Our regional plant protection service lends spraying equipment to farm cooperatives on small, wet and terraced plots that tractors cannot enter.
We invite designs for a crop-spraying hexacopter drone to take over from knapsack spraying there.

1. Supply 200 aircraft a year. We want a middle-priced product. Fasteners, bearings and wearing parts must be standard trade items, since we tender spares separately.
2. Carry 10 litres (10 kg) of spray, with a take-off mass of 25 kg at most.
3. Hover for 0.15 hours with a full tank, drawing no more than 3.8 kW.
4. Run at 44.4 V from 22.2 V lithium polymer packs, which our field chargers serve. Packs must be changed without tools.
5. Give total thrust of at least 1.7 times the full weight.
6. Spray at least 2 litres a minute at 3 bar, over a strip at least 2.5 m wide, without dripping when shut off.
7. Accept our filling spout, which is 40 mm across.
8. Take off from a pad 2 m square, with nothing overhanging it.
9. For transport, one person must be able to reduce it without tools to 0.9 m by 0.9 m and 0.7 m high, standing upright with its packs fitted.
10. Withstand upright landings at three times the full weight, on stubble and soft soil.
11. Work outdoors in dust and its own spray. Parts that touch the liquid must resist common pesticides, and the electrics must be sheltered from splashes.
12. Let a village workshop with hand tools reach the electrics and replace a damaged rotor assembly.

## Design

## What the mass limit and the pad demand

Ten litres out of 25 kg leaves 15 kg for the dry aircraft. I estimate mine at about 17.2 kg, so I size everything for 27.2 kg, or 267 N.

The pad sets the rotors. In a regular hexagon, neighbouring rotors stand as far apart as each stands from the centre. A 560 mm propeller on a radius of about 625 mm leaves some 64 mm between tips and measures 1.81 m overall. At the same tip gap a 660 mm propeller needs 2.11 m, which overhangs. A 457 mm one fits easily, but hover power rises roughly as the diameter falls: 3.8 × 560 / 457 = 4.7 kW.

## Lift, motor and battery

Each rotor should lift 85 N for 2.4 N m at 5,500 rpm. Hovering full takes 267 / 6 = 44.5 N, hence 2.4 × 44.5 / 85 = 1.26 N m. The motor is rated at 1.3 N m and peaks at 2.6, so its continuous margin is thin until the weight saving brings hovering down to 1.15 N m, and its heat has to be tested. It drives the propeller directly. A winding of 180 rpm per volt would turn at 7,990 rpm unloaded, which leaves voltage in hand at full thrust.

Hover speed is about 3,980 rpm, so six shafts take 3.1 kW. At 83 % efficiency that is 3.8 kW. Two 16 Ah packs in series hold 44.4 × 16 = 710 Wh, and four fifths of that lasts nine minutes.

Lift passes from the propeller hub through the bell, the shaft's head and its end screw into the lower of two 698 bearings. The upper bearing slides on a wave washer. At full speed a 38 g blade with its centre near 127 mm pulls 0.038 × 576² × 0.127 = 1,600 N. Each blade therefore swings on a 6 mm shoulder screw held above and below. Shear is only 28 MPa; bending over the 12.6 mm between its supports governs, at about 180 MPa, which suits class 12.9 steel.

## Arms that fold down and shut under lift

Removable arms would mean undoing leads and hoses at every move. Arms folding sideways would overlap, since the hinges are only 239 mm apart. I fold each arm 87 degrees down, on a 6 mm pin set 22 mm below the tube's axis.

Lift then closes the joint. The motor stands 393 mm from the pin, so full thrust gives 85 × 0.393 = 33 N m. The sleeve's end face presses on the root block; at its upper edge, 40 mm above the pin, the force is about 830 N. That puts 15 MPa of shear in the pin. The latch carries only the arm's weight, about 3.8 N m at rest and three times that, 11 N m, in the hardest landing. That puts some 210 N on its hook, 54 mm above the pin. A thumb lever and a 10 N spring suit the first; whether the hook stays down under the second is to be tested. A screwed collar would also hold, but takes several turns per arm.

The arm is a bought carbon tube, 30 × 27 mm. At the sleeve's mouth it sees 85 × 342 / 912 = 32 MPa.

## A body of two plates

The root moment, about 36 N m, becomes a pair of 760 N forces in two plates whose mid-planes are 47 mm apart. Four M4 screws per plate carry it at each arm. Six edge strips shelter the electrics and act as shear webs. They are bonded to the bottom plate and keyed into the deck by close tabs, so the deck still unscrews.

The plates are 3 mm phenolic laminate. Aluminium of that thickness weighs about twice as much and conducts beneath a 44 V board. Carbon laminate is several times stiffer, but dearer, and it also conducts. I give up stiffness here, so the body must pass a load test before any flight. Carbon of the same thickness fits the same outlines if it fails.

## Tank, spray and legs

The tank hangs between the legs, leaving the deck to the packs. Its main body holds about 11 litres below the shoulder (314 × 334 × 114 mm inside, less rounded corners). Two straps carry it, and eight rubber wedges stop it sliding. I allow half its weight sideways for jolts while it is carried. The sloping filler has a 46 mm opening.

A boom would add mass and another thing to fold. Instead four nozzles hang under the motor boxes, the outer pair 1.33 m apart. Four tips at 0.6 L/min give 2.4 L/min at 3 bar. The pump gives 2.8 at that pressure, and a tank lasts 4.2 minutes. The two nose arms need no nozzle.

At three times full weight each leg takes 200 N. The foot lies 171 mm outside the clamp, so the 15.9 × 1.2 mm tube sees 34 N m, or 181 MPa, against a yield near 276. One hoop per pair of legs avoids a joint at that place. Foam sleeves spread the load on soft soil.

## Making 200 a year

Six arms make at least 1,200 of each hinge and motor piece. That suits milling and turning from 6061 bar, while the runs are too short to repay casting dies. Root blocks have both pin holes reamed before the fork is opened. Motor boxes are milled as single channels, so their slotted walls run from clamp to motor without a joint. Plates are routed, with cutter reliefs at the tabs; floors, straps and the pump tray are laser-cut.

Ten identical tees per aircraft, 2,000 a year, justify a mould in glass-filled nylon. The hollow tank is rotationally moulded in HDPE, whose tooling suits 200. Motor kits, controllers, pump, nozzles, blades and packs are bought. Rubber and foam pieces made to drawing couldn't be tendered as standard spares, so they are cut from trade sheet and tube: the tank wedges from 15 mm sheet, the foam sleeves from pipe insulation of 15 mm bore and 9 mm wall.

## Leads and hoses

Power leads run through rubber-lined hinge mouths and the arm tube to a controller in the slotted box. Bows inside the body pay out 30 mm for the fold. Each pack has its own anti-spark plug, and a 200 A fuse joins them. Hoses pass beside the hinges and are tied under the arms.

## Assembly and service

Root blocks, fuse and spacers go on the bottom plate first, then landing gear, tank, electronics and strips. Finished arms are pinned in, and the deck closes the body. Hatch, packs and propellers follow. For service, the battery tray and hatch come off to open a 160 × 204 mm way to the board and plugs. An arm is released by its power plug, signal lead, clips and hinge pin, and by its hose if it has one.

## Check against the brief

The model that follows doesn't yet have the larger main fuse, the weight saving, the catalogue pins and springs, the blade straps or the sealed bearings asked for below. All five hold up its release.

- Volume: the processes suit 200 a year, but machine hours and suppliers' capacity are still to be worked out. Standard spares: met for fasteners, bearings, blades, pump, nozzles, and the rubber and foam pieces, but missed for the hinge and latch pins and the latch springs, which are made to drawing. These must change to catalogue sizes; their holes and seats may have to follow. Price: not costed; the parts list must be priced before release.
- Payload: the tank holds 10 litres. Take-off mass: missed, at 27.2 kg. Under a 25 kg limit it may carry only 7.8 litres. To lift all ten, the dry aircraft must shed 2.2 kg; where is to be worked out, first in the milled arm pieces, at some cost in machining. These weigh only about 3 kg together, so other parts must give some of it.
- Hover time and power: nine minutes and 3.8 kW by estimate, with no slack; to be tested. At 25 kg the power would fall to 3.8 × (25 / 27.2)^1.5 = 3.3 kW.
- Supply and pack change: met, 2 × 22.2 = 44.4 V, with hand plugs and hook-and-loop straps.
- Thrust: 510 / 267 = 1.9 by estimate; to be tested.
- Flow: met by the tips' rating, 2.4 L/min against 2. Strip width and dripping: to be tested.
- Filling spout: met, 46 mm opening for a 40 mm spout.
- Pad: met, 1.81 m on a pad of 2 m.
- Transport: met once the blades are strapped, about 0.79 × 0.71 m and 0.61 m high with the mast folded, against 0.9 × 0.9 × 0.7 m. The folded blades would swing loose, both standing and on the road, so six hook-and-loop straps like the packs', which aren't in the model yet, must go in the box. One closes round each arm and its two blades, just above the motor clamp; the way round is about 330 mm, and the strap is 500 mm long.
- Landing: the leg tubes hold by calculation; tees, clamps, latches and laminate are to be tested.
- Dust, splashes and pesticides: to be tested. The motors are open and spray can reach their windings, so these are bought varnished. Their bearings are listed without seals and must become 698-2RS, of the same size.
- Workshop access: met with hex keys. Eight screws open the hatch; six floor screws and the shaft's end screw free a rotor.

One electrical compromise remains: full thrust draws about 230 A through the 200 A fuse, which is acceptable only for seconds. If that fuse opens in flight all six rotors stop, so it must become a 250 A one, with its leads checked for that current. On packs run down to 3.4 V a cell full thrust takes 230 × 44.4 / 40.8 = 250 A, so the new fuse's time curve must be checked too. Bolt-down fuses of 250 A for 58 V are commonly longer, with bolts 51 mm apart, so the 60 mm holder must give way to a bigger one; its place beside the arm leads is still to be worked out.

With the main fuse alone, a short in one arm could burn its leads and stop the other five. Each arm feed therefore has its own 60 A fuse, soldered to the board and clear of the 38 A peak. Whether these fuses can break the packs' short-circuit current is still to be checked.

design.py (build123d, millimetres) builds the pieces and their assembly, and ends with product, the parts list, where each made piece names the folder of its shop programs. Its other words: bodies: what moves as one, the first standing still; joins: how the copies of a body hold; joints: a tree, each at 0 in the pose drawn; stops: copies that meet at the end of a range; springs: their two ends; cables: drawn only; order: each copy with the way it comes from, and how far; show: about six seconds of the product at work; carries: the load of its use; yearly: how many are made in a year; spec: the ratings, loads, sizes and flows of such a product; drives: what moves each axis; tools: tool points with their payload; balances: it walks, flies, swims or balances. Part 1 of 3:

FILE: design.py
"""Crop-spraying hexacopter, 10 litres. Nose toward +y, arms numbered anticlockwise from +x, arm 4 folded down."""

import math

from build123d import *


# Holes for screws: tap drill and clearance
M3, M3_CORE, M3_CLOSE, M3_CLEAR = 3, 2.5, 3.2, 3.4
M4, M4_CORE, M4_CLEAR = 4, 3.3, 4.5
M5, M5_CORE, M6, M6_CLEAR = 5, 4.2, 6, 6.4
BLIND = {M3: (M3_CORE, 7.5, 9.5), M4: (M4_CORE, 8.5, 11), M5: (M5_CORE, 8.5, 11.5)}  # core, thread depth, drilled depth
DRILL_POINT = 140

# Body
ARM_COUNT, ARM_STEP = 6, 60
BODY_Z, BODY_GAP, PLATE_T = 507, 44, 3
BODY_APOTHEM, PLATE_CORNER_R = 214, 5
FLOOR_Z, DECK_Z = BODY_Z - BODY_GAP / 2, BODY_Z + BODY_GAP / 2
BELLY_Z, TOP_Z = FLOOR_Z - PLATE_T, DECK_Z + PLATE_T
STRIP_AT, STRIP_L, STRIP_T, STRIP_PLAY = 208, 185, 2, 0.2  # the bay's walls and the plates' shear webs: bonded below, and keyed into the deck, which unscrews
TAB_AT, TAB_W, TAB_RELIEF, TAB_LEAD, TAB_PLAY = 52, 14, 2.6, 0.8, 0.1
SLOT_L, SLOT_W, SLOT_RELIEF, SLOT_LEAD = TAB_W + TAB_PLAY, STRIP_T + STRIP_PLAY, 1.7, 0.6
LAMP_D, LAMP_L, LAMP_HOLE = 12, 16, 12.2  # the service socket in the nose takes the same hole
SPACER_D = 6.35
TRAY_SCREWS = [(x, y) for x in (34, -34) for y in (114, -114)]
HATCH_SCREWS = [(x, y) for x in (92, -92) for y in (70, -70)]
BAY_SIZE, BAY_R, HATCH_RIM, HATCH_T = (160, 204), 25, 20, 2  # service opening under the battery tray
GASKET_W, GASKET_T, HATCH_UP = 7, 3, 2  # sleeves stop the hatch with its gasket squeezed by a third
GROMMET_HOLE, GROMMET_BORE, MAST_LEAD_D = 12, 8, 3
PUMP_GROMMET, MAST_GROMMET = (165, -62), (163, 95)
DRAINS = [(150, 0), (-150, 0)]
PRESS_NUT_HOLE, PRESS_NUT_D, PRESS_NUT_H, PRESS_NUT_SHANK = 6.4, 8.7, 2, 1.5  # broaching nuts for tank, legs, sockets and mast
NOTCH_W, NOTCH_L, NOTCH_R = 24, 13, 4
CHIN_PLAY, CHIN_RELIEF, CHIN_LEAD = 0.1, 3.4, 1  # the notch in the bottom plate that locates each root block

# Root block, measured from the stop face on the arm's axis
ROOT_R, RISE, FOLD = 230, 4, 87
ARM_PLAY = 0.3  # degrees that thrust lifts an arm off its hook on to the stop face, which is the room that the hook drops into
ROOT_W, ROOT_L, ROOT_RIB = 46, 34, 4
FORK_W, CHEEK_L, CHEEK_LOW, CHEEK_HIGH, CHEEK_R, RIB_HIGH = 35.2, 16, -28, 37, 6, 29
CHIN_Z, CHIN_T, BUFFER_T, BUFFER_W, BUFFER_H = -47, 7, 3, 34, 12  # the fold ends on a buffer of 90 Shore A on the chin
ROOT_POCKET_X, ROOT_POCKET_W, ROOT_POCKET_R = -18, 26, 6.5
ROOT_WINDOW_X, ROOT_WINDOW_L, ROOT_WINDOW_H = -20, 22, 16
ROOT_SCREWS = [(x, y) for x in (-14, -29) for y in (17.5, -17.5)]
PIVOT, LATCH_PIVOT = (9, -22), (6, 31)
PIVOT_HOLE, LATCH_HOLE, PIN_PLAY, PIN_L = 6, 5, 0.04, 51
CLIP_AT, CLIP_GROOVE_D, CLIP_GROOVE_W = 23.15, 4, 0.8  # grooves for a DIN 6799 clip, size 4
SPRING_X, SPRING_SEAT_Z, SPRING_SEAT_D = -9, 16, 6.5
SPRING_D, SPRING_WIRE, SPRING_COILS, SPRING_FITTED, SPRING_FREE = 6, 0.8, 10, 16.9, 21
CABLE_BORE, LINER_D, LINER_WALL, LINER_L, LINER_AT = 25, 25.4, 3.2, 10, 1  # rubber liners keep the leads off both mouths of the hinge

# Sleeve and arm, measured along the tube from the stop face
SOCKET_D, SOCKET_FLATS, SOCKET_BORE, LEAD_IN = 36, 35, 30.1, 0.5
SLEEVE_L, SLEEVE_SHOULDER, SLEEVE_BOLT = 58, 24, 35
SLEEVE_TOP, HEEL_R, TOOTH_Z, TOOTH_L = 18, 7, 32, 3
HEEL_WINDOW_AT, HEEL_WINDOW_D = (22, -22.5), 8
ARM_TUBE_D, ARM_TUBE_BORE, ARM_TUBE_FROM, ARM_TUBE_L = 30, 27, 12, 300

# Latch, measured from its pin
LATCH_W, LATCH_TAIL, LATCH_TAIL_W, LATCH_TAB, LATCH_R = 35, -21, 20, 50, 4
LATCH_UNDER, LATCH_TOP, LATCH_HUB, LATCH_HUB_Z = 2.2, 5.5, 4.5, -5.5
HOOK_FROM, HOOK_TO, HOOK_Z, RAMP, LATCH_LIFT = 15.9, 22, -3, 4, 19.8
LATCH_SEAT_X, LATCH_SEAT_DEPTH = -14.8, 1

# Motor clamp and box
COLLAR_FROM, COLLAR_TO, CLAMP_TO, COLLAR_BOLTS = 268, 314, 346, (281, 301)
LUG_W, LUG_TOP, LUG_R, LUG_SCREW_Z, LUG_SCREWS, LUG_SPOT_D = 14, 24.5, 6.5, 20, (277, 291, 305), 6.35
SLIT_W, SLIT_Z = 1.6, 14
CLAMP_WINDOW_X, CLAMP_WINDOW_D = 330, 14
SHEET_T, BEND_R, BOX_T, FLOOR_T, BOX_IN = 2.28, 2.5, 2.5, 1.52, 15.5
BOX_TOP, BOX_LOW = BOX_IN + BOX_T, BOX_IN + FLOOR_T
BOX_W, BOX_NECK_W, BOX_WIDE_FROM, BOX_BLEND_R, BOX_END, BOX_GAP = 70, 46, 348, 45, 447, 0.4
VENT_COUNT, VENT_FIRST, VENT_PITCH, VENT_W, VENT_TOP, VENT_LOW = 12, 358, 6.7, 3.2, 8, -11
CLAMP_SCREWS = [(x, y) for x in (321, 339) for y in (13.5, -13.5)]
POSTS = [(441, y) for y in (23.5, -23.5)]
LEAD_SLOT_X, LEAD_SLOT_L, LEAD_SLOT_W, SHAFT_CLEAR = 370, 22, 14, 12
ESC_X, ESC_SIZE = 384, (68, 36, 15)

# Motor, measured up from the box
MOTOR_X, MOTOR_D, MOTOR_H, MOTOR_PCD = 400, 72, 38, 35  # 6215 foot: four M4 on 35
BASE_STEPS = [(68, 3), (44, 8), (29, 11), (26, 27)]  # diameter and height of flange, boss, shoulder and stator seat
BASE_NOTCH_R, BASE_NOTCH_W, BASE_BORE, BASE_GUIDE = 23, 15, 16, 11.6  # the guide centres the distance tube
BEARING_SEAT, SLIDING_SEAT = 18.995, 19.01  # K7 for the lower bearing, which takes the thrust, and H7 for the upper
BEARING_BORE, BEARING_D, BEARING_W, BEARING_RING, BEARING_Z = 8, 19, 6, 11.5, (2, 21)  # 698
DISTANCE_D, DISTANCE_BORE, DISTANCE_LEAD = 11, 8.1, 0.4  # the end screw clamps it between the inner rings
WAVE_D, WAVE_H = 18.6, 1
DISTANCE_Z = BEARING_Z[0] + BEARING_W
STATOR_D, STATOR_Z, STATOR_H, STATOR_SLOTS, POLES = 62, 11, 15, 24, 22
YOKE_BORE, YOKE_FROM, BELL_Z, SPIGOT_H, SPIGOT_CHAMFER, GLUE_PLAY = 68, 5, 30, 2, 0.3, 0.05
BELL_BORE, BELL_T, BELL_TOP_D, BELL_RIM_Z, BELL_HUB_D, BELL_BOSS_D = 65, 2.5, 66, 34, 27, 11
BELL_WINDOWS, BELL_WINDOW_R, BELL_WINDOW_Z, SPOKE_W, BELL_CORNER_R = 12, 31, 32.5, 4, 3
JOURNAL_D, SHAFT_PRESS, SHAFT_HOLE, SHAFT_CHAMFER = 7.995, 8.05, 8.02, 0.3  # the journal slides through both bearings
SHAFT_END, SHAFT_HEAD_D, SHAFT_HEAD_H, HEAD_POCKET_D, HEAD_SUNK, PILOT_D, PILOT_H = 2.6, 10, 2, 10.5, 0.2, 5.95, 8  # the shaft ends inside the lower ring, so that the end screw, at 2.5 N m, seats its washer on the ring

# Propeller: a seat of four M3 on 20 round a 6 pilot; fitted for flight
PROP_D, PROP_PITCH, PROP_PCD, PILOT_HOLE, BLADE_AT = 560, 203, 20, 6, 24
HUB_L, HUB_W, HUB_FOOT, HUB_BAR, HUB_CORE_L, CAP_T = 75, 28, 5, 4.5, 25.8, 3.04
TANG_W, TANG_T, TANG_L, WASHER_T, BLADE_SWING, BLADE_HOLE = 22, 6, 30, 1.6, 90, 6.1
SHOULDER_D, SHOULDER_L, SHOULDER_THREAD, SHOULDER_HEAD = 5.98, 16, 9.5, (10, 4.5, 3)  # ISO 7379 6 x 16: each blade swings on the plain shoulder, and pulls 1,600 N
HUB_H = HUB_FOOT + HUB_BAR + TANG_T + 2 * WASHER_T
BLADE_CAMBER = 0.04  # of the chord; a rotor lifts 85 N for 2.4 N m at 5,500 rpm
BLADE_ROWS = [(48, 21, 5, 0), (70, 38, 5.5, 0.6), (100, 58, 5, 1), (140, 57, 4.3, 1), (190, 47, 3.4, 1), (240, 35, 2.5, 1), (268, 26, 1.9, 1), (PROP_D / 2, 14, 1.2, 1)]  # radius, chord, thickness, share of pitch and camber

# Nozzle, measured down from the box floor
NOZZLE_X, NOZZLE_SCREW_Y, NOZZLE_INLET, NOZZLE_UNION, NOZZLE_CAP, NOZZLE_TIP = 426, 13, -18, -33, -71, -101
VALVE_Z, VALVE_ANGLE = -35, 32
SPRAY_ARMS, HOSE_D, SUCTION_D, HOSE_TIES = (0, 3, 4, 5), 8, 12, (95, 240)

# Landing gear: 5/8 inch tube
TUBE_D, TUBE_WALL = 15.875, 1.2
SKID_X, SKID_Z, SKID_L, FOAM_D, FOAM_BORE, FOAM_L, FOAM_FROM = 273, 16.5, 614, 33, 15, 165, 140
HOOP_Y, HOOP_R, LEAN, BRACE_UP = 118, 90, 12, 120
SADDLE_L, SADDLE_W, SADDLE_H, SADDLE_GAP, SADDLE_BOLT, SADDLE_X = 36, 14, 12, 0.4, 13, 95
HOOP_Z = BELLY_Z - SADDLE_H
BRACE_X, BRACE_Z = SKID_X - BRACE_UP * math.sin(math.radians(LEAN)), SKID_Z + BRACE_UP * math.cos(math.radians(LEAN))
TEE_D, TEE_BORE, TEE_RUN, TEE_BRANCH, TEE_SEAT, TEE_BOLT, TEE_BOSS_D, TEE_BOSS_Z, TEE_LEAD = 22, 16.1, 34, 42, 10.5, 28, 8, 11.75, 0.8

# Tank, measured from the middle of its floor
TANK_Z, TANK_SIZE, TANK_WALL, TANK_CORNER_R, TANK_EDGE_R = 305, (320, 340, 120), 3, 40, 25
DOME_SIZE, DOME_H, SUMP_SIZE, SUMP_H, TANK_SLOPE = (254, 244), 52.5, (92, 250), 20, 45
PANEL_AT, PANEL_SIZE, PANEL_DEPTH = (65, 60), (100, 62), 6
SHOULDER_BOSS_AT, SHOULDER_BOSS_D, SHOULDER_BOSS_H = (120, 130), 28, 1.5
FILLER_ROOT, FILLER_ANGLE, FILLER_L, FILLER_D, FILLER_HOLE = (140, 50), 45, 135, 56, 46  # S60 x 6 screw neck
OUTLET_D, OUTLET_Z, OUTLET_HOLE = 36, -44, 25  # 40 x 6 screw neck
NECK_THREAD, NECK_PITCH, NECK_TURNS, NECK_ROOT_R, RIB_H, RIB_FOOT, RIB_CREST, CAP_PLAY = 15, 6, 1.5, 6, 2, 3.4, 1.2, 0.3
STRAP_X, STRAP_W, STRAP_BOLT_Y, STRAP_END_Y = 57, 20, 184, 194  # the straps flank the sump
TANK_PAD = (100, 120, 6)
CHOCK_AT, CHOCK_L, CHOCK_FROM, CHOCK_TO, CHOCK_SQUEEZE = 30, 30, 1, 16, 1  # chocks on the dome's slopes take the side loads off the straps

# Pump tray, measured from the middle of the rail
TRAY_FROM, TRAY_TO, TRAY_W, TRAY_R, TRAY_SADDLES = 35, 185, 84, 6, (55, 160)
POST_X, POST_W, POST_H = 135, 36, 125
TRAY_WINDOW_X, TRAY_WINDOW = 105, (70, 36)
PUMP_FEET = [(x, y) for x in (80, 130) for y in (33, -33)]
PUMP_AXIS, PUMP_FROM, PUMP_HEAD, PUMP_TO, PUMP_PORT_X, PUMP_PORT_Y, PUMP_FOOT_H = 34, 45, 125, 190, 170, 50, 4
HOSE_TEE_L, HOSE_TEE_D, HOSE_TEE_BOLT = 22, 14, (10, 10)
HOSE_TEES = [(330, 203, 90), (270, 203, 90), (270, 148, -90)]  # bearing, distance from the centre, turn

PACK_SIZE, PACK_X, PACK_PAD = (77, 200, 64), 39, (150, 190, 1)
PACK_TRAY_SIZE, PACK_TRAY_UP, PACK_STRAP_Y, PACK_STRAP_W, PACK_STRAP_T, PACK_NOTCH = (163, 244), 4, 55, 25, 1.5, 4
PACK_WINDOW, PACK_WINDOW_Y, PACK_LEAD_Z, MAIN_LEAD_D = (50, 70), 47, 20, 8.5  # 6 AWG
BOARD_APOTHEM, BOARD_T, BOARD_UP, BOARD_HOLE = 72, 2, 12, 3.2
BOARD_SCREWS = [(x, y) for x in (62, -62) for y in (36, -36)] + [(0, 72), (0, -72)]
SOCKET_AT, SIGNAL_AT, INLET_AT, INLET_ANGLES = 58, (64, 20), 30, (330, 210)  # plus, minus
INLET_SIZE, INLET_ROWS, INLET_PITCH, INLET_HOLE = (13, 13, 8), 5, 2.54, 1.5  # press-fit terminals
LUG_T, LUG_BARREL_D, LUG_BARREL = 2, 11, (9, 30)
CONTROL_AT, PUMP_SOCKET_AT, PUMP_SOCKET_PITCH, SOCKET_PITCH, SOCKET_HOLE = (0, 58), (38, 14), 3.96, 7.2, 2.7
MAIN_AT, MAIN_SIZE, MAIN_EARS, MAIN_FLANGE_T, MAIN_TAIL, MAIN_TAIL_R = (138, -70), (32, 30, 18), 25, 3, (20, 26, 17), 6  # a socket for each pack
PLUG_NOSE, PLUG_GRIP, PLUG_GRIP_L, PLUG_POLES = (26, 14, 11), 0.04, 24, 7
FUSE_AT, FUSE_SIZE, FUSE_FEET, FUSE_LEAD_Z = (0, -96), (60, 22, 32), 20, 27
ARM_FUSE_AT, ARM_FUSE_SIZE = 46, (16, 10, 6)  # on the board, between the power terminals and each arm's socket
PILOT_AT, PILOT_SIZE, RECEIVER_AT, RECEIVER_SIZE, PAD_T = (0, 110), (58, 39, 17), (66, 72), (40, 22, 10), 3
MAST_AT, MAST_FOLD = (132, 95), 81  # the mast lies folded toward the tail; it stands to one side to clear the packs
MAST_D, MAST_L, MAST_SOCKET, MAST_FLAT, MAST_PLAY = 6, 100, 12, 2, 0.05  # a flat on the mast's tip sets the compass's heading
MAST_FOOT_D, MAST_FOOT_T, MAST_PCD, MAST_POST_D, MAST_PIVOT_Z = 42, 3, 32, 14, 14
MAST_TONGUE, MAST_COLLAR_AT, MAST_COLLAR_L = 8, 10, 14
PUCK_D, PUCK_H = 60, 16

LOW = (Align.CENTER, Align.CENTER, Align.MIN)
HIGH = (Align.CENTER, Align.CENTER, Align.MAX)
DOWN = Rot(180, 0, 0)


def turned(point, angle):
    """A point of a plane turned about the origin."""
    c, s = math.cos(math.radians(angle)), math.sin(math.radians(angle))
    return point[0] * c - point[1] * s, point[0] * s + point[1] * c


def circle_of(count, diameter, start=45):
    return [turned((diameter / 2, 0), start + 360 * k / count) for k in range(count)]


def blind_thread(size):
    """The room of a blind tapped hole that runs down from z = 0."""
    core, thread, depth = BLIND[size]
    point = core / 2 / math.tan(math.radians(DRILL_POINT / 2))
    with BuildPart() as hole:
        with BuildSketch(Plane.XZ):
            Polygon((0, 0), (0, -depth - point), (core / 2, -depth), (core / 2, -thread), (size / 2, -thread), (size / 2, 0), align=None)
        revolve()
    return hole.part


def socket_room(depth):
    """The bore for an arm tube, with its lead-in, running down from z = 0."""
    r = SOCKET_BORE / 2
    with BuildPart() as room:
        with BuildSketch(Plane.XZ):
            Polygon((0, 0), (0, -depth), (r, -depth), (r, -LEAD_IN), (r + LEAD_IN, 0), align=None)
        revolve()
    return room.part


# ---------------------------------------------------------------- body

ARM_ANGLES = [ARM_STEP * k for k in range(ARM_COUNT)]
EDGE_ANGLES = [a + ARM_STEP / 2 for a in ARM_ANGLES]
PLATE_ROOT_SCREWS = [turned((ROOT_R + x, y), a) for a in ARM_ANGLES for x, y in ROOT_SCREWS]
TAB_SLOTS = [Rot(0, 0, a) * Pos(STRIP_AT, y) * Rot(0, 0, 90) for a in EDGE_ANGLES for y in (TAB_AT, -TAB_AT)]
SPACERS = TRAY_SCREWS + HATCH_SCREWS
MAIN_SOCKETS = [(side * MAIN_AT[0], MAIN_AT[1]) for side in (1, -1)]
MAIN_SCREWS = [(x + dx, y) for x, y in MAIN_SOCKETS for dx in (MAIN_EARS, -MAIN_EARS)]
MAST_SCREWS = [(MAST_AT[0] + x, MAST_AT[1] + y) for x, y in circle_of(4, MAST_PCD)]
FUSE_SCREWS = [(FUSE_AT[0] + x, FUSE_AT[1]) for x in (FUSE_FEET, -FUSE_FEET)]
INLETS = [Rot(0, 0, a) * Pos(INLET_AT, 0) for a in INLET_ANGLES]
HOOP_BOLTS = [(x, y + dy) for y in (HOOP_Y, -HOOP_Y) for x in (SADDLE_X, -SADDLE_X) for dy in (SADDLE_BOLT, -SADDLE_BOLT)]
STRAP_BOLTS = [(x, y) for x in (STRAP_X, -STRAP_X) for y in (STRAP_BOLT_Y, -STRAP_BOLT_Y)]
HOSE_TEE_PLACES = [Rot(0, 0, a) * Pos(r, 0, BELLY_Z - HOSE_TEE_D / 2) * Rot(0, 0, turn) for a, r, turn in HOSE_TEES]
HOSE_TEE_BOLTS = [tuple((place * Pos(*HOSE_TEE_BOLT)).position)[:2] for place in HOSE_TEE_PLACES]


def slot_sketch():
    """The slot for a strip's tab, which bears on its square ends."""
    with BuildSketch() as slot:
        Rectangle(SLOT_L, SLOT_W)
        with GridLocations(SLOT_L - SLOT_RELIEF, SLOT_W, 2, 2):
            Circle(SLOT_RELIEF / 2)  # cutter relief
    return slot.sketch


def plate_sketch():
    """What deck and bottom plate share: a hexagon cut back at each root block, with the strips' slots."""
    with BuildSketch() as plate:
        RegularPolygon(BODY_APOTHEM, ARM_COUNT, major_radius=False)
        RegularPolygon(ROOT_R - ROOT_RIB - STRIP_PLAY, ARM_COUNT, major_radius=False, rotation=ARM_STEP / 2, mode=Mode.INTERSECT)
        fillet(plate.vertices(), PLATE_CORNER_R)
        with Locations(*TAB_SLOTS):
            add(slot_sketch(), mode=Mode.SUBTRACT)
        with Locations(*PLATE_ROOT_SCREWS):
            Circle(M4_CLEAR / 2, mode=Mode.SUBTRACT)
        with Locations(*SPACERS):
            Circle(M3_CLEAR / 2, mode=Mode.SUBTRACT)
    return plate.sketch


def slot_lead_in():
    """The flared mouth of a slot for a strip's tab, running down from z = 0."""
    with BuildPart() as mouth:
        with BuildSketch():
            SlotOverall(SLOT_L + 2 * SLOT_LEAD, SLOT_W + 2 * SLOT_LEAD)
        extrude(amount=-2 * SLOT_LEAD, taper=45)
    return mouth.part


def bay_sketch(rim=0):
    """The service opening, grown by rim all round."""
    with BuildSketch() as bay:
        RectangleRounded(BAY_SIZE[0] + 2 * rim, BAY_SIZE[1] + 2 * rim, BAY_R + rim)
    return bay.sketch


def make_top_deck():
    with BuildPart() as deck:
        extrude(plate_sketch(), PLATE_T)
        with BuildSketch():
            add(bay_sketch())
            with PolarLocations(ROOT_R - ROOT_RIB, ARM_COUNT):
                RectangleRounded(2 * NOTCH_L, NOTCH_W, NOTCH_R)  # the deck goes on past the latches' tails
            with Locations(*MAIN_SOCKETS):
                RectangleRounded(MAIN_TAIL[0] + 2 * STRIP_PLAY, MAIN_TAIL[1] + 2 * STRIP_PLAY, MAIN_TAIL_R)
            with Locations(*MAIN_SCREWS, *MAST_SCREWS):
                Circle(PRESS_NUT_HOLE / 2)
            with Locations(MAST_GROMMET):
                Circle(GROMMET_HOLE / 2)
        extrude(amount=PLATE_T, mode=Mode.SUBTRACT)
        with Locations(*[slot * DOWN for slot in TAB_SLOTS]):
            add(slot_lead_in(), mode=Mode.SUBTRACT)
    return deck.part


def chin_notch_sketch():
    """The notch for a root block's chin, measured from the stop face."""
    floor, edge, half = -CHIN_T - CHIN_PLAY, -ROOT_RIB - STRIP_PLAY, ROOT_W / 2 + CHIN_PLAY
    with BuildSketch() as notch:
        side = [(floor, -half), (edge - CHIN_LEAD, -half), (edge + CHIN_LEAD, -half - 2 * CHIN_LEAD)]
        Polygon(*side, *[(x, -y) for x, y in reversed(side)], align=None)
        with Locations(*[(floor, s * (half - CHIN_RELIEF / 2)) for s in (1, -1)]):
            Circle(CHIN_RELIEF / 2)  # cutter relief
    return notch.sketch


def make_bottom_plate():
    with BuildPart() as plate:
        extrude(plate_sketch(), PLATE_T)
        with BuildSketch():
            with PolarLocations(ROOT_R, ARM_COUNT):
                add(chin_notch_sketch())
            with Locations(*HOOP_BOLTS, *STRAP_BOLTS):
                Circle(PRESS_NUT_HOLE / 2)
            with Locations(PUMP_GROMMET):
                Circle(GROMMET_HOLE / 2)
            with Locations(*BOARD_SCREWS, *HOSE_TEE_BOLTS, *FUSE_SCREWS, *DRAINS):
                Circle(M3_CLEAR / 2)
        extrude(amount=PLATE_T, mode=Mode.SUBTRACT)
        with Locations(*[slot * Pos(0, 0, PLATE_T) for slot in TAB_SLOTS]):
            add(slot_lead_in(), mode=Mode.SUBTRACT)
    return plate.part


def make_hatch():
    with BuildPart() as hatch:
        extrude(bay_sketch(HATCH_RIM), HATCH_T)
        with Locations(*SPACERS):
            Hole(M3_CLEAR / 2)
    return hatch.part


def make_hatch_gasket():
    with BuildPart() as gasket:
        extrude(bay_sketch(GASKET_W), GASKET_T)
        extrude(bay_sketch(), GASKET_T, mode=Mode.SUBTRACT)
    return gasket.part


def strip_sketch():
    height = BODY_GAP - STRIP_PLAY
    with BuildSketch() as strip:
        Rectangle(STRIP_L, height)
        with GridLocations(2 * TAB_AT, 0, 2, 1):
            Rectangle(TAB_W, height + 2 * PLATE_T)
            with GridLocations(TAB_W + TAB_RELIEF, height, 2, 2):
                Circle(TAB_RELIEF / 2, mode=Mode.SUBTRACT)  # cutter relief
        chamfer(strip.vertices().group_by(Axis.Y)[0] + strip.vertices().group_by(Axis.Y)[-1], TAB_LEAD)
    return strip.sketch


def make_edge_strip():
    with BuildPart() as strip:
        extrude(strip_sketch(), STRIP_T)
    return strip.part


def make_tail_strip():
    with BuildPart() as strip:
        extrude(strip_sketch(), STRIP_T)
        Hole(LAMP_HOLE / 2)
    return strip.part


def tapped_post(length):
    with BuildPart() as post:
        Cylinder(SPACER_D / 2, length, align=LOW)
        with Locations(Pos(0, 0, length), DOWN):
            add(blind_thread(M3), mode=Mode.SUBTRACT)
    return post.part


def make_spacer():
    return tapped_post(BODY_GAP)


def pack_windows_sketch():
    with BuildSketch() as windows:
        with GridLocations(2 * PACK_X, 2 * PACK_WINDOW_Y, 2, 2):
            RectangleRounded(*PACK_WINDOW, 10)
    return windows.sketch


def make_battery_tray():
    width, length = PACK_TRAY_SIZE
    with BuildPart() as tray:
        with BuildSketch():
            RectangleRounded(width, length, 12)
            with GridLocations(width, 2 * PACK_STRAP_Y, 2, 2):
                RectangleRounded(2 * PACK_NOTCH, PACK_STRAP_W + 6, 2.5, mode=Mode.SUBTRACT)
            add(pack_windows_sketch(), mode=Mode.SUBTRACT)
            with Locations(*TRAY_SCREWS):
                Circle(M3_CLEAR / 2, mode=Mode.SUBTRACT)
        extrude(amount=PLATE_T)
    return tray.part


def soft_pad(length, width, thickness):
    with BuildPart() as pad:
        with BuildSketch():
            RectangleRounded(length, width, 3)
        extrude(amount=thickness)
    return pad.part


def make_battery_pad():
    with BuildPart() as pad:
        add(soft_pad(*PACK_PAD))
        extrude(pack_windows_sketch(), PACK_PAD[2], mode=Mode.SUBTRACT)
    return pad.part


def make_tank_pad():
    return soft_pad(*TANK_PAD)


def make_controller_pad():
    return soft_pad(*PILOT_SIZE[:2], PAD_T)


def make_distribution_board():
    with BuildPart() as board:
        with BuildSketch():
            RegularPolygon(BOARD_APOTHEM, ARM_COUNT, major_radius=False, rotation=ARM_STEP / 2)
            with Locations(*BOARD_SCREWS):
                Circle(BOARD_HOLE / 2, mode=Mode.SUBTRACT)
            with PolarLocations(SOCKET_AT, ARM_COUNT):
                with GridLocations(0, SOCKET_PITCH, 1, 2):  # the pins of an XT60PW socket
                    Circle(SOCKET_HOLE / 2, mode=Mode.SUBTRACT)
            with Locations(*INLETS):
                with GridLocations(INLET_PITCH, INLET_PITCH, INLET_ROWS, INLET_ROWS):
                    Circle(INLET_HOLE / 2, mode=Mode.SUBTRACT)
        extrude(amount=BOARD_T)
    return board.part


# ---------------------------------------------------------------- folding joint

def root_pocket_sketch():
    with BuildSketch() as pocket:
        with Locations((ROOT_POCKET_X, 0)):
            RectangleRounded(ROOT_L, ROOT_POCKET_W, ROOT_POCKET_R, align=(Align.MAX, Align.CENTER))
    return pocket.sketch


def root_side_sketch():
    """The block from the side: its cheeks run down as gussets to the chin."""
    with BuildSketch() as side:
        Polygon((-ROOT_L, CHIN_Z), (BUFFER_T, CHIN_Z), (CHEEK_L, CHEEK_LOW), (CHEEK_L, CHEEK_HIGH), (-ROOT_L, CHEEK_HIGH), align=None)
        fillet(side.vertices().group_by(Axis.X)[-1], CHEEK_R)
    return side.sketch


def fork_lead_in_sketch():
    """The flare of the fork, with its mouth on y = 0."""
    with BuildSketch() as flare:
        Trapezoid(FORK_W + 2 * LEAD_IN, 2 * LEAD_IN, 45, rotation=180, align=(Align.CENTER, Align.MIN))
    return flare.sketch


def make_root_block():
    with BuildPart() as block:
        with BuildSketch(Plane.XZ):
            add(root_side_sketch())
            for pivot, hole in ((PIVOT, PIVOT_HOLE), (LATCH_PIVOT, LATCH_HOLE)):
                with Locations(pivot):
                    Circle(hole / 2, mode=Mode.SUBTRACT)
            with Locations((ROOT_WINDOW_X, 0)):
                SlotOverall(ROOT_WINDOW_L, ROOT_WINDOW_H, mode=Mode.SUBTRACT)
        extrude(amount=ROOT_W / 2, both=True)
        # seats for the plates, and the rib that stops the latch both ways
        with Locations((-ROOT_RIB, 0, BODY_GAP / 2)):
            Box(ROOT_L, ROOT_W, CHEEK_HIGH, align=(Align.MAX, Align.CENTER, Align.MIN), mode=Mode.SUBTRACT)
        with Locations((-CHIN_T, 0, -BODY_GAP / 2)):
            Box(ROOT_L, ROOT_W, CHEEK_HIGH, align=(Align.MAX, Align.CENTER, Align.MAX), mode=Mode.SUBTRACT)
        with Locations((0, 0, RIB_HIGH)):
            Box(ROOT_L, ROOT_W, CHEEK_HIGH, align=(Align.MAX, Align.CENTER, Align.MIN), mode=Mode.SUBTRACT)
        extrude(root_pocket_sketch(), BODY_GAP, both=True, mode=Mode.SUBTRACT)
        # fork, with lead-ins for the sleeve in front and the latch on top, and cable way
        Box(CHEEK_L, FORK_W, -2 * CHIN_Z, align=(Align.MIN, Align.CENTER, Align.CENTER), mode=Mode.SUBTRACT)
        for mouth in (Plane((CHEEK_L, 0, 0), x_dir=(0, -1, 0), z_dir=(0, 0, 1)), Plane.YZ.shift_origin((0, 0, CHEEK_HIGH))):
            extrude(mouth * fork_lead_in_sketch(), -CHIN_Z, both=True, mode=Mode.SUBTRACT)
        with Locations(Plane.YZ):
            CounterSinkHole(CABLE_BORE / 2, CABLE_BORE / 2 + LEAD_IN, counter_sink_angle=90)
        with Locations(*[Pos(x, y) * side for x, y in ROOT_SCREWS for side in (Pos(0, 0, BODY_GAP / 2), Pos(0, 0, -BODY_GAP / 2) * DOWN)]):
            add(blind_thread(M4), mode=Mode.SUBTRACT)
        with Locations((SPRING_X, 0, SPRING_SEAT_Z)):
            Cylinder(SPRING_SEAT_D / 2, BODY_GAP, align=LOW, mode=Mode.SUBTRACT)
    return block.part


def make_fold_buffer():
    with BuildPart() as buffer:
        Box(BUFFER_W, BUFFER_T, BUFFER_H)
    return buffer.part


def make_lead_liner():
    with BuildPart() as liner:
        extrude(Plane.YZ * tube_sketch(LINER_D, LINER_D - 2 * LINER_WALL), LINER_L)
    return liner.part


SLEEVE_PIVOT = turned(PIVOT, -RISE)
LATCH_HEEL = round(turned((-LATCH_PIVOT[0], RIB_HIGH - LATCH_PIVOT[1]), -RISE)[0], 2)  # rests on the root block's rib


def on_heel(along):
    """The point of the sleeve's heel that lies on the buffer's face, so far below the pin, when the arm is folded."""
    x, z = turned((BUFFER_T - PIVOT[0], -along), FOLD - RISE)
    return SLEEVE_PIVOT[0] + x, SLEEVE_PIVOT[1] + z


HEEL_END = on_heel(PIVOT[1] - CHIN_Z)


def sleeve_side_sketch():
    """The sleeve's root from the side: stop face, latch tooth, and the heel that ends the fold."""
    gap = (SLEEVE_TOP - PIVOT[1]) * math.tan(math.radians(ARM_PLAY))
    behind = (PIVOT[0] - (PIVOT[0] - BUFFER_T) * math.cos(math.radians(FOLD))) / math.sin(math.radians(FOLD))
    heel, top = on_heel(-behind), turned((gap, SLEEVE_TOP), -RISE)
    with BuildSketch() as side:
        Polygon(heel, HEEL_END, (HEEL_END[0], 0), (SLEEVE_SHOULDER, 0), (SLEEVE_SHOULDER, TOOTH_Z), (SLEEVE_SHOULDER - TOOTH_L, TOOTH_Z), top, align=None)
        fillet(side.vertices().sort_by_distance((*heel, 0))[0], HEEL_R)
    return side.sketch


def socket_sketch():
    with BuildSketch() as socket:
        Circle(SOCKET_D / 2)
        Rectangle(SOCKET_FLATS, SOCKET_D + 2, mode=Mode.INTERSECT)
    return socket.sketch


def make_arm_sleeve():
    with BuildPart() as sleeve:
        extrude(Plane.XZ * sleeve_side_sketch(), SOCKET_FLATS / 2, both=True)
        extrude(Plane.YZ.offset(SLEEVE_SHOULDER) * socket_sketch(), SLEEVE_L - SLEEVE_SHOULDER)
        with Locations(Plane.YZ.offset(SLEEVE_L)):
            add(socket_room(SLEEVE_L - ARM_TUBE_FROM), mode=Mode.SUBTRACT)
            Hole(CABLE_BORE / 2)
        with Locations(Plane.XZ):
            with Locations(SLEEVE_PIVOT):
                Hole(PIVOT_HOLE / 2)
            with Locations(HEEL_WINDOW_AT):
                Hole(HEEL_WINDOW_D / 2)
            with Locations((SLEEVE_BOLT, 0)):
                Hole(M3_CLOSE / 2)
    return sleeve.part


def latch_plan_sketch():
    half, tail = LATCH_W / 2, LATCH_TAIL_W / 2
    with BuildSketch() as plan:
        Polygon((LATCH_TAIL, -tail), (LATCH_HEEL - 4, -tail), (LATCH_HEEL, -half), (LATCH_TAB, -half), (LATCH_TAB, half), (LATCH_HEEL, half), (LATCH_HEEL - 4, tail), (LATCH_TAIL, tail), align=None)
        fillet([v for v in plan.vertices() if abs(v.X - LATCH_HEEL) > 1], LATCH_R)
    return plan.sketch


def make_latch():
    with BuildPart() as latch:
        extrude(Plane.XY.offset(LATCH_UNDER) * latch_plan_sketch(), LATCH_TOP - LATCH_UNDER)
        with BuildSketch(Plane.XZ):
            for start, end, low in ((LATCH_HEEL, LATCH_HUB, LATCH_HUB_Z), (HOOK_FROM, HOOK_TO, HOOK_Z)):  # hub, then the hook with its lead-in
                Polygon((start, LATCH_UNDER), (start, low), (end - RAMP, low), (end, low + RAMP), (end, LATCH_UNDER), align=None)
        extrude(amount=LATCH_W / 2, both=True)
        with Locations(Plane.XZ):
            Hole(LATCH_HOLE / 2)
        with Locations((LATCH_SEAT_X, 0, LATCH_UNDER)):
            Cylinder(SPRING_SEAT_D / 2, LATCH_SEAT_DEPTH, align=LOW, mode=Mode.SUBTRACT)
    return latch.part


def clip_pin(hole):
    with BuildPart() as pin:
        Cylinder((hole - PIN_PLAY) / 2, PIN_L)
        chamfer(pin.edges().filter_by(GeomType.CIRCLE), LEAD_IN)
        with BuildSketch(Plane.XY.offset(CLIP_AT), Plane.YX.offset(CLIP_AT)):
            Circle(hole)
            Circle(CLIP_GROOVE_D / 2, mode=Mode.SUBTRACT)
        extrude(amount=CLIP_GROOVE_W, mode=Mode.SUBTRACT)
    return pin.part


def make_hinge_pin():
    return clip_pin(PIVOT_HOLE)


def make_latch_pin():
    return clip_pin(LATCH_HOLE)


def ring(outside, bore, height):
    with BuildPart() as part:
        Cylinder(outside / 2, height, align=LOW)
        Hole(bore / 2)
    return part.part


def make_latch_spring():
    return ring(SPRING_D, SPRING_D - 2 * SPRING_WIRE, SPRING_FITTED)


def make_arm_tube():
    with BuildPart() as tube:
        with BuildSketch(Plane.YZ.offset(ARM_TUBE_FROM)):
            Circle(ARM_TUBE_D / 2)
            Circle(ARM_TUBE_BORE / 2, mode=Mode.SUBTRACT)
        extrude(amount=ARM_TUBE_L)
        with Locations(Plane.XZ):
            with Locations(*[(x, 0) for x in (SLEEVE_BOLT, *COLLAR_BOLTS)]):
                Hole(M3_CLOSE / 2)  # a jig holds the motor upright while the sleeve's glue sets and the collar is tightened
    return tube.part


# ---------------------------------------------------------------- motor box

def collar_sketch():
    with BuildSketch() as collar:
        add(socket_sketch())
        Rectangle(LUG_W, LUG_TOP, align=(Align.CENTER, Align.MIN))
        fillet([v for v in collar.vertices() if abs(abs(v.X) - LUG_W / 2) < 0.01 and v.Y < SOCKET_D / 2], LUG_R)
        fillet(collar.vertices().group_by(Axis.Y)[-1], 1)
    return collar.sketch


def make_motor_clamp():
    with BuildPart() as clamp:
        extrude(Plane.YZ.offset(COLLAR_FROM) * collar_sketch(), COLLAR_TO - COLLAR_FROM)
        with BuildSketch(Plane.YZ.offset(COLLAR_TO)):
            Rectangle(SOCKET_FLATS, 2 * BOX_IN)
        extrude(amount=CLAMP_TO - COLLAR_TO)
        with Locations(Pos(COLLAR_FROM, 0, 0) * Rot(0, -90, 0)):
            add(socket_room(ARM_TUBE_FROM + ARM_TUBE_L - COLLAR_FROM), mode=Mode.SUBTRACT)
            Hole(CABLE_BORE / 2)
        with Locations((COLLAR_FROM, 0, SLIT_Z)):
            Box(CLAMP_TO - COLLAR_FROM, SLIT_W, LUG_TOP, align=(Align.MIN, Align.CENTER, Align.MIN), mode=Mode.SUBTRACT)
        with Locations(Plane.XZ):
            with Locations(*[(x, 0) for x in COLLAR_BOLTS]):
                Hole(M3_CLOSE / 2)
            with Locations((CLAMP_WINDOW_X, 0)):
                Hole(CLAMP_WINDOW_D / 2)
            with Locations(*[(x, LUG_SCREW_Z) for x in LUG_SCREWS]):
                Hole(M3 / 2)
                Cylinder(M3_CLEAR / 2, LUG_W, align=LOW, mode=Mode.SUBTRACT)
                with Locations((0, 0, LUG_W / 2)):
                    Cylinder(LUG_SPOT_D / 2, LUG_W, align=LOW, mode=Mode.SUBTRACT)
        with Locations(*[Pos(x, y) * side for x, y in CLAMP_SCREWS for side in (Pos(0, 0, BOX_IN), Pos(0, 0, -BOX_IN) * DOWN)]):
            add(blind_thread(M3), mode=Mode.SUBTRACT)
    return clamp.part


BOX_FROM = COLLAR_TO + BOX_GAP


def box_side(inset=0, over=0):
    """The three corners of the box's +y side, from the open end to the neck, drawn in by inset and run on by over at both ends."""
    slope = math.atan2((BOX_W - BOX_NECK_W) / 2, BOX_WIDE_FROM - BOX_FROM)
    neck = BOX_NECK_W / 2 - inset / math.cos(slope) - over * math.tan(slope)
    return [(BOX_END + over, BOX_W / 2 - inset), (BOX_WIDE_FROM + inset * math.tan(slope / 2), BOX_W / 2 - inset), (BOX_FROM - over, neck)]


def box_sketch(inset=0, over=0):
    side = box_side(inset, over)
    with BuildSketch() as plan:
        Polygon(*side, *[(x, -y) for x, y in reversed(side)], align=None)
        fillet(plan.vertices().group_by(Axis.X)[1], BOX_BLEND_R - inset)
    return plan.sketch


def wall_sketch(height, thickness, radius):
    """A wall bent up from the edge of a sheet that lies on y = 0 and ends at x = 0."""
    outer = radius + thickness
    with BuildSketch() as wall:
        with Locations((0, outer)):
            Circle(outer)
            Circle(radius, mode=Mode.SUBTRACT)
        Rectangle(outer, outer, align=Align.MIN, mode=Mode.INTERSECT)
        with Locations((radius, outer)):
            Rectangle(thickness, height - outer, align=Align.MIN)
    return wall.sketch


BOX_RIM = BOX_GAP - BOX_IN
MOTOR_SCREWS = circle_of(4, MOTOR_PCD)
VENTS = [VENT_FIRST + k * VENT_PITCH for k in range(VENT_COUNT)]


def lead_slot_sketch():
    with BuildSketch() as slot:
        with Locations((LEAD_SLOT_X, 0)):
            RectangleRounded(LEAD_SLOT_L, LEAD_SLOT_W, 4)
    return slot.sketch


def make_motor_box():
    """One channel whose walls run unbroken from the clamp to beyond the motor."""
    with BuildPart() as box:
        extrude(Plane.XY.offset(BOX_RIM) * box_sketch(), BOX_TOP - BOX_RIM, dir=(0, 0, 1))
        extrude(Plane.XY.offset(BOX_RIM) * box_sketch(BOX_T), BOX_IN - BOX_RIM, dir=(0, 0, 1), mode=Mode.SUBTRACT)
        extrude(lead_slot_sketch(), BOX_TOP, mode=Mode.SUBTRACT)
        with Locations(*CLAMP_SCREWS, *POSTS):
            Hole(M3_CLEAR / 2)
        with Locations((MOTOR_X, 0)):
            Hole(SHAFT_CLEAR / 2)
            with Locations(*MOTOR_SCREWS):
                Hole(M4_CLEAR / 2)
        with BuildSketch(Plane.XZ):
            with Locations(*[(x, (VENT_TOP + VENT_LOW) / 2) for x in VENTS]):
                SlotOverall(VENT_TOP - VENT_LOW, VENT_W, rotation=90)
        extrude(amount=BOX_W, both=True, mode=Mode.SUBTRACT)
    return box.part


NOZZLE_SCREWS = [(NOZZLE_X, y) for y in (NOZZLE_SCREW_Y, -NOZZLE_SCREW_Y)]


def make_box_floor():
    with BuildPart() as floor:
        with BuildSketch() as plan:
            add(box_sketch())
            fillet(plan.vertices().group_by(Axis.X)[0] + plan.vertices().group_by(Axis.X)[-1], 2)
            with Locations(*CLAMP_SCREWS, *POSTS, *NOZZLE_SCREWS):
                Circle(M3_CLEAR / 2, mode=Mode.SUBTRACT)
        extrude(amount=FLOOR_T, dir=(0, 0, 1))
    return floor.part


def make_box_post():
    return tapped_post(2 * BOX_IN)


def make_motor_controller():
    length, width, height = ESC_SIZE
    with BuildPart() as controller:
        Box(length, width, height, align=LOW)
        fillet(controller.edges().filter_by(Axis.Z), 3)
        with Locations((0, 0, height)):
            with GridLocations(0, 5, 1, 6):
                Box(length, 2.5, 3, align=HIGH, mode=Mode.SUBTRACT)
    return controller.part


# ---------------------------------------------------------------- motor and propeller

BASE_H = BASE_STEPS[-1][1]


def base_notch_sketch():
    """The way for the phase leads."""
    with BuildSketch() as notch:
        with Locations((-BASE_NOTCH_R, 0)):
            RectangleRounded(MOTOR_D / 3, BASE_NOTCH_W, 4, align=(Align.MAX, Align.CENTER))
    return notch.sketch


def make_motor_base():
    with BuildPart() as base:
        for diameter, height in BASE_STEPS:
            Cylinder(diameter / 2, height, align=LOW)
        chamfer(base.edges().filter_by(GeomType.CIRCLE).sort_by(Axis.Z)[-1], LEAD_IN)
        with BuildSketch(Plane.XZ):
            seat, sliding, shoulder, guide = BEARING_SEAT / 2, SLIDING_SEAT / 2, BASE_BORE / 2, BASE_GUIDE / 2
            lower, upper, cone = DISTANCE_Z, BEARING_Z[1] - WAVE_H, shoulder - guide
            Polygon((0, 0), (seat + LEAD_IN, 0), (seat, LEAD_IN), (seat, lower), (shoulder, lower), (guide, lower + cone), (guide, upper - cone), (shoulder, upper), (sliding, upper),
                    (sliding, BASE_H - LEAD_IN), (sliding + LEAD_IN, BASE_H), (0, BASE_H), align=None)
        revolve(mode=Mode.SUBTRACT)
        with Locations(*MOTOR_SCREWS):
            Hole(M4 / 2)
        extrude(base_notch_sketch(), BASE_H, mode=Mode.SUBTRACT)
    return base.part


def make_stator():
    with BuildPart() as stator:
        with BuildSketch(Plane.XY.offset(STATOR_Z)):
            Circle(STATOR_D / 2)
            Circle(STATOR_D / 2 - 1.2, mode=Mode.SUBTRACT)
            with PolarLocations(STATOR_D / 2, STATOR_SLOTS, 180 / STATOR_SLOTS):
                Rectangle(4, 1.6, mode=Mode.SUBTRACT)
            with PolarLocations(25.3, STATOR_SLOTS):
                Rectangle(10, 2.6)
            Circle(21.5)
            Circle((BASE_STEPS[-1][0] + GLUE_PLAY) / 2, mode=Mode.SUBTRACT)
        extrude(amount=STATOR_H)
        with Locations((0, 0, STATOR_Z + STATOR_H / 2)):
            with PolarLocations(26, STATOR_SLOTS):
                Box(6.6, 5.4, STATOR_H + 7)  # coils
    return stator.part


def make_magnet_ring():
    with BuildPart() as rotor:
        with BuildSketch(Plane.XY.offset(STATOR_Z)):
            Circle(YOKE_BORE / 2)
            Circle(STATOR_D / 2 + 0.5, mode=Mode.SUBTRACT)
            with PolarLocations(YOKE_BORE / 2, POLES):
                Rectangle(8, 1.8, mode=Mode.SUBTRACT)
        extrude(amount=STATOR_H)
        with Locations((0, 0, YOKE_FROM)):
            add(ring(MOTOR_D, YOKE_BORE, BELL_Z - YOKE_FROM))
    return rotor.part


PROP_SCREWS = circle_of(4, PROP_PCD)


def bell_window_sketch():
    """One of the windows between the spokes of the bell's rim, on the +x side."""
    half = 180 / BELL_WINDOWS
    with BuildSketch() as window:
        apex = SPOKE_W / 2 / math.sin(math.radians(half))
        reach = turned((MOTOR_D / 2 - 3, 0), half)
        Polygon((apex, 0), (apex + reach[0], -reach[1]), (apex + reach[0], reach[1]), align=None)
        Circle(BELL_WINDOW_R, mode=Mode.SUBTRACT)
        fillet(window.vertices().sort_by(Axis.X)[:2], BELL_CORNER_R)
    return window.sketch


def make_motor_bell():
    rim, spigot, under = MOTOR_D / 2, (YOKE_BORE - GLUE_PLAY) / 2, MOTOR_H - BELL_T
    with BuildPart() as bell:
        with BuildSketch(Plane.XZ):
            Polygon((0, BASE_H), (BELL_BOSS_D / 2, BASE_H), (BELL_BOSS_D / 2, BELL_Z), (BELL_HUB_D / 2, BELL_Z), (BELL_HUB_D / 2, under), (BELL_BORE / 2, under),
                    (BELL_BORE / 2, BELL_Z - SPIGOT_H), (spigot - SPIGOT_CHAMFER, BELL_Z - SPIGOT_H), (spigot, BELL_Z - SPIGOT_H + SPIGOT_CHAMFER), (spigot, BELL_Z), (rim, BELL_Z), (rim, BELL_RIM_Z),
                    (BELL_TOP_D / 2, MOTOR_H), (0, MOTOR_H), align=None)
        revolve()
        with Locations((0, 0, MOTOR_H)):
            Hole(HEAD_POCKET_D / 2, SHAFT_HEAD_H)
            with Locations((0, 0, -SHAFT_HEAD_H)):
                CounterSinkHole(SHAFT_HOLE / 2, SHAFT_HOLE / 2 + SHAFT_CHAMFER, counter_sink_angle=90)
            with Locations(*PROP_SCREWS):
                Hole(M3 / 2)
        with BuildSketch(Plane.XY.offset(BELL_WINDOW_Z)):
            with PolarLocations(0, BELL_WINDOWS):
                add(bell_window_sketch())
        extrude(amount=MOTOR_H, mode=Mode.SUBTRACT)
    return bell.part


def make_motor_shaft():
    end, head, top, r = SHAFT_END, MOTOR_H - SHAFT_HEAD_H, MOTOR_H + PILOT_H, JOURNAL_D / 2
    with BuildPart() as shaft:
        with BuildSketch(Plane.XZ):
            Polygon((0, end), (r - SHAFT_CHAMFER, end), (r, end + SHAFT_CHAMFER), (r, BASE_H), (SHAFT_PRESS / 2, BASE_H + 0.5), (SHAFT_PRESS / 2, head), (SHAFT_HEAD_D / 2, head),
                    (SHAFT_HEAD_D / 2, MOTOR_H - HEAD_SUNK), (PILOT_D / 2, MOTOR_H - HEAD_SUNK), (PILOT_D / 2, top - LEAD_IN), (PILOT_D / 2 - LEAD_IN, top), (0, top), align=None)
        revolve()
        with Locations(Pos(0, 0, end) * DOWN):
            add(blind_thread(M5), mode=Mode.SUBTRACT)
    return shaft.part


def make_distance_tube():
    with BuildPart() as tube:
        add(ring(DISTANCE_D, DISTANCE_BORE, BEARING_Z[1] - DISTANCE_Z))
        chamfer(tube.edges().filter_by(GeomType.CIRCLE).sort_by(SortBy.RADIUS)[:2], DISTANCE_LEAD)
    return tube.part


def make_bearing_inner_ring():
    return ring(BEARING_RING, BEARING_BORE, BEARING_W)


def make_bearing_outer_ring():
    with BuildPart() as outer:
        add(ring(BEARING_D, BEARING_RING + 0.6, BEARING_W))
        chamfer(outer.edges().filter_by(GeomType.CIRCLE).sort_by(SortBy.RADIUS)[-2:], 0.3)
    return outer.part


BLADE_BOLTS = [(BLADE_AT, 0), (-BLADE_AT, 0)]


def hub_sketch():
    with BuildSketch() as plan:
        SlotOverall(HUB_L, HUB_W)
        with Locations(*BLADE_BOLTS):
            Circle(BLADE_HOLE / 2, mode=Mode.SUBTRACT)
        with Locations(*PROP_SCREWS):
            Circle(M3_CLEAR / 2, mode=Mode.SUBTRACT)
    return plan.sketch


def make_propeller_hub():
    with BuildPart() as hub:
        extrude(hub_sketch(), HUB_H)
        with BuildSketch(Plane.XZ):
            Rectangle(HUB_L, HUB_H, align=(Align.CENTER, Align.MIN))
            Rectangle(HUB_CORE_L, HUB_H, align=(Align.CENTER, Align.MIN), mode=Mode.SUBTRACT)
            with Locations((0, HUB_FOOT)):
                Rectangle(HUB_L, HUB_BAR, align=(Align.CENTER, Align.MIN), mode=Mode.SUBTRACT)
        extrude(amount=HUB_W, both=True, mode=Mode.SUBTRACT)  # room for the blades above the bar and for their bolts' heads below
        with Locations(DOWN):
            CounterSinkHole(PILOT_HOLE / 2, PILOT_HOLE / 2 + LEAD_IN, counter_sink_angle=90)
    return hub.part


def make_propeller_cap():
    with BuildPart() as cap:
        extrude(hub_sketch(), CAP_T)
    return cap.part


def aerofoil(chord, thickness, camber, hand):
    """A cambered section about a point 0.4 of the chord behind its nose; hand 1 has the nose at +x."""
    stations = (1, 0.75, 0.5, 0.28, 0.1, 0.02)
    half = lambda t: 0.25 + (thickness - 0.5) * 1.3 * math.sqrt(t) * (1 - t)
    spot = lambda t, side: (hand * chord * (0.4 - t), 4 * camber * chord * (t * (1 - t) - 0.2) + side * half(t))
    with BuildSketch() as foil:
        with BuildLine():
            skin = Spline(*[spot(t, 1) for t in stations], spot(0, 0), *[spot(t, -1) for t in reversed(stations)])
            Line(skin @ 1, skin @ 0)
        make_face()
    return foil.sketch

def blade(hand):
    """A folding blade along +x from its bolt; hand 1 turns anticlockwise."""
    with BuildPart() as part:
        sections = []
        for radius, chord, thickness, share in BLADE_ROWS:
            pitch = share * math.degrees(math.atan(PROP_PITCH / (2 * math.pi * radius)))
            sections.append(Plane.YZ.offset(radius - BLADE_AT) * Rot(0, 0, hand * pitch) * aerofoil(chord, thickness, share * BLADE_CAMBER, hand))
        loft(sections)
        with BuildSketch():
            Circle(TANG_W / 2)
            Rectangle(TANG_L, TANG_W, align=(Align.MIN, Align.CENTER))
            Circle(BLADE_HOLE / 2, mode=Mode.SUBTRACT)
        extrude(amount=TANG_T / 2, both=True)
    return part.part


def make_blade_cw():
    return blade(-1)


def make_blade_ccw():
    return blade(1)


# ---------------------------------------------------------------- landing gear

def tube_sketch(outside=TUBE_D, bore=TUBE_D - 2 * TUBE_WALL):
    with BuildSketch() as section:
        Circle(outside / 2)
        Circle(bore / 2, mode=Mode.SUBTRACT)
    return section.sketch


LEG_UP = Vector(-math.sin(math.radians(LEAN)), 0, math.cos(math.radians(LEAN)))
LEG_OUT = Vector(LEG_UP.Z, 0, -LEG_UP.X)
FOOT = Vector(SKID_X, 0, SKID_Z)
LEG_START, LEG_CORNER = FOOT + LEG_UP * TEE_SEAT, FOOT + LEG_UP * ((HOOP_Z - SKID_Z) / LEG_UP.Z)
LEG_HOLES = [FOOT + LEG_UP * up for up in (TEE_BOLT, BRACE_UP)]


def make_leg_hoop():
    corners = [LEG_START, LEG_CORNER, *[Vector(-p.X, 0, p.Z) for p in (LEG_CORNER, LEG_START)]]
    with BuildPart() as hoop:
        with BuildLine() as path:
            FilletPolyline(*corners, radius=HOOP_R)
        sweep(Plane(LEG_START, z_dir=LEG_UP) * tube_sketch(), path.line)
        with Locations(*[side * Plane(p, z_dir=LEG_OUT).location for side in (Rot(0, 0, 0), Rot(0, 0, 180)) for p in LEG_HOLES]):
            Cylinder(M3_CLEAR / 2, 2 * TUBE_D, mode=Mode.SUBTRACT)
    return hoop.part


# Straight tubes along x: length, and for each cross hole its place and its angle from +z toward +y
SKID = (SKID_L, [(HOOP_Y, 0), (-HOOP_Y, 0)])
BRACE = (2 * (HOOP_Y - TEE_SEAT), [(HOOP_Y - TEE_BOLT, 0), (TEE_BOLT - HOOP_Y, 0), (0, 90 - LEAN)])
RAIL = (2 * (BRACE_X - TEE_SEAT), [(BRACE_X - TEE_BOLT, 0), (TEE_BOLT - BRACE_X, 0)])


def drilled_tube(length, holes):
    with BuildPart() as tube:
        extrude(Plane.YZ * tube_sketch(), length / 2, both=True)
        with Locations(*[Pos(x, 0, 0) * Rot(-angle, 0, 0) for x, angle in holes]):
            Hole(M3_CLEAR / 2)
    return tube.part


def make_skid():
    return drilled_tube(*SKID)


def make_leg_brace():
    return drilled_tube(*BRACE)


def make_pump_rail():
    return drilled_tube(*RAIL)


def make_skid_sleeve():
    with BuildPart() as sleeve:
        extrude(Plane.YZ * tube_sketch(FOAM_D, FOAM_BORE), FOAM_L)
    return sleeve.part


TEE_BOLTS = [(0, 0), (0, TEE_BOLT)]
TEE_MOUTHS = [Plane.YZ.offset(TEE_RUN / 2), Plane.ZY.offset(TEE_RUN / 2), Plane.ZX.offset(TEE_BRANCH)]


def tee_skin():
    with BuildPart() as skin:
        Cylinder(TEE_D / 2, TEE_RUN, rotation=(0, 90, 0))
        Cylinder(TEE_D / 2 - 0.2, TEE_BRANCH, rotation=(-90, 0, 0), align=LOW)
        with BuildSketch():
            with Locations(*TEE_BOLTS):
                Circle(TEE_BOSS_D / 2 + 0.6)
        bosses = extrude(amount=TEE_BOSS_Z, taper=3)
        mirror(bosses, Plane.XY)
    return skin.part


def make_tube_tee():
    with BuildPart() as tee:
        add(tee_skin())
        with Locations(Plane.YZ):
            Hole(TEE_BORE / 2)
        with Locations((0, TEE_SEAT, 0)):
            Cylinder(TEE_BORE / 2, TEE_BRANCH, rotation=(-90, 0, 0), align=LOW, mode=Mode.SUBTRACT)
        with Locations(*TEE_MOUTHS):
            Cone(TEE_BORE / 2 - TEE_LEAD, TEE_BORE / 2 + TEE_LEAD, 2 * TEE_LEAD, align=HIGH, mode=Mode.SUBTRACT)
        with Locations(*TEE_BOLTS):
            Hole(M3_CLEAR / 2)
    return tee.part


def make_clamp_half():
    with BuildPart() as half:
        with BuildSketch(Plane.YZ):
            with Locations((0, SADDLE_GAP)):
                RectangleRounded(SADDLE_L, SADDLE_H - SADDLE_GAP, 1, align=(Align.CENTER, Align.MIN))
            Circle(TUBE_D / 2, mode=Mode.SUBTRACT)
        extrude(amount=SADDLE_W / 2, both=True)
        with Locations((0, SADDLE_BOLT), (0, -SADDLE_BOLT)):
            Hole(M4_CLEAR / 2)
    return half.part


# ---------------------------------------------------------------- tank, pump and nozzles

FILLER = Pos(0, *FILLER_ROOT) * Rot(FILLER_ANGLE - 90, 0, 0) * Pos(0, 0, FILLER_L)
OUTLET = Pos(0, 0, OUTLET_Z) * DOWN


def frustum(size, height, radius, inset):
    """A rounded platform with sloping sides that stands on z = 0, shrunk by inset all round."""
    shrink = inset * (1 / math.cos(math.radians(TANK_SLOPE)) - math.tan(math.radians(TANK_SLOPE)))
    with BuildPart() as platform:
        with BuildSketch(Plane.XY.offset(-inset)):
            RectangleRounded(size[0] - 2 * shrink, size[1] - 2 * shrink, radius - shrink)
        extrude(amount=height, taper=TANK_SLOPE)
    return platform.part


def neck_rib(neck, play=0):
    """The rib of a right-hand screw neck that ends at z = 0, or with play the groove that a cap needs for it."""
    r, start, turns = neck / 2, -NECK_PITCH * (3 if play else 2), NECK_TURNS + (1.1 if play else 0)
    with BuildPart() as rib:
        for k in range(math.ceil(turns)):
            with BuildLine() as path:
                Helix(NECK_PITCH, min(1, turns - k) * NECK_PITCH, r, center=(0, 0, start + k * NECK_PITCH))
            with BuildSketch(Plane.XZ):
                with Locations((r, start + k * NECK_PITCH)):
                    foot, crest = RIB_FOOT / 2 + play, RIB_CREST / 2 + play / 2
                    Polygon((-0.4, -foot - 0.2), (RIB_H + play, -crest), (RIB_H + play, crest), (-0.4, foot + 0.2), align=None)
            sweep(path=path.line, is_frenet=True)
    return rib.part


def tank_skin(inset=0):
    """The shut tank as it leaves the mould, or with inset the room inside it."""
    width, length, height = TANK_SIZE
    with BuildPart() as tank:
        with BuildSketch(Plane.XY.offset(inset)):
            RectangleRounded(width - 2 * inset, length - 2 * inset, TANK_CORNER_R - inset)
        extrude(amount=height - 2 * inset)
        fillet(tank.edges().group_by(Axis.Z)[0] + tank.edges().group_by(Axis.Z)[-1], TANK_EDGE_R - inset)
        with Locations((0, 0, height)):
            add(frustum(DOME_SIZE, DOME_H, 70, inset))
        with Locations(DOWN):
            add(frustum(SUMP_SIZE, SUMP_H, 40, inset))
        with Locations((0, 0, height - inset)):
            with GridLocations(2 * SHOULDER_BOSS_AT[0], 2 * SHOULDER_BOSS_AT[1], 2, 2):
                foot = (SHOULDER_BOSS_D - inset) / 2
                Cone(foot, foot - 2 * SHOULDER_BOSS_H, SHOULDER_BOSS_H, align=LOW)
        y, z = PANEL_AT
        with Locations(*[Plane((s * width / 2, t * y, z), x_dir=(0, 1, 0), z_dir=(-s, 0, 0)) for s in (1, -1) for t in (1, -1)]):
            add(frustum(PANEL_SIZE, PANEL_DEPTH, 16, -inset), mode=Mode.SUBTRACT)  # stiffening panels
        for neck, diameter, depth in ((FILLER, FILLER_D, FILLER_L), (OUTLET, OUTLET_D, -OUTLET_Z)):
            with Locations(neck * Pos(0, 0, -inset)):
                Cylinder(diameter / 2 - inset, depth, align=HIGH)
            fillet(tank.edges(Select.NEW), NECK_ROOT_R + inset)
            if not inset:
                add(neck * neck_rib(diameter))
    return tank.part


def make_tank():
    with BuildPart() as tank:
        add(tank_skin())
        add(tank_skin(TANK_WALL), mode=Mode.SUBTRACT)
        for neck, hole in ((FILLER, FILLER_HOLE), (OUTLET, OUTLET_HOLE)):
            with Locations(neck):
                Hole(hole / 2, 2 * TANK_WALL)
    return tank.part


STRAP_H = BELLY_Z - TANK_Z
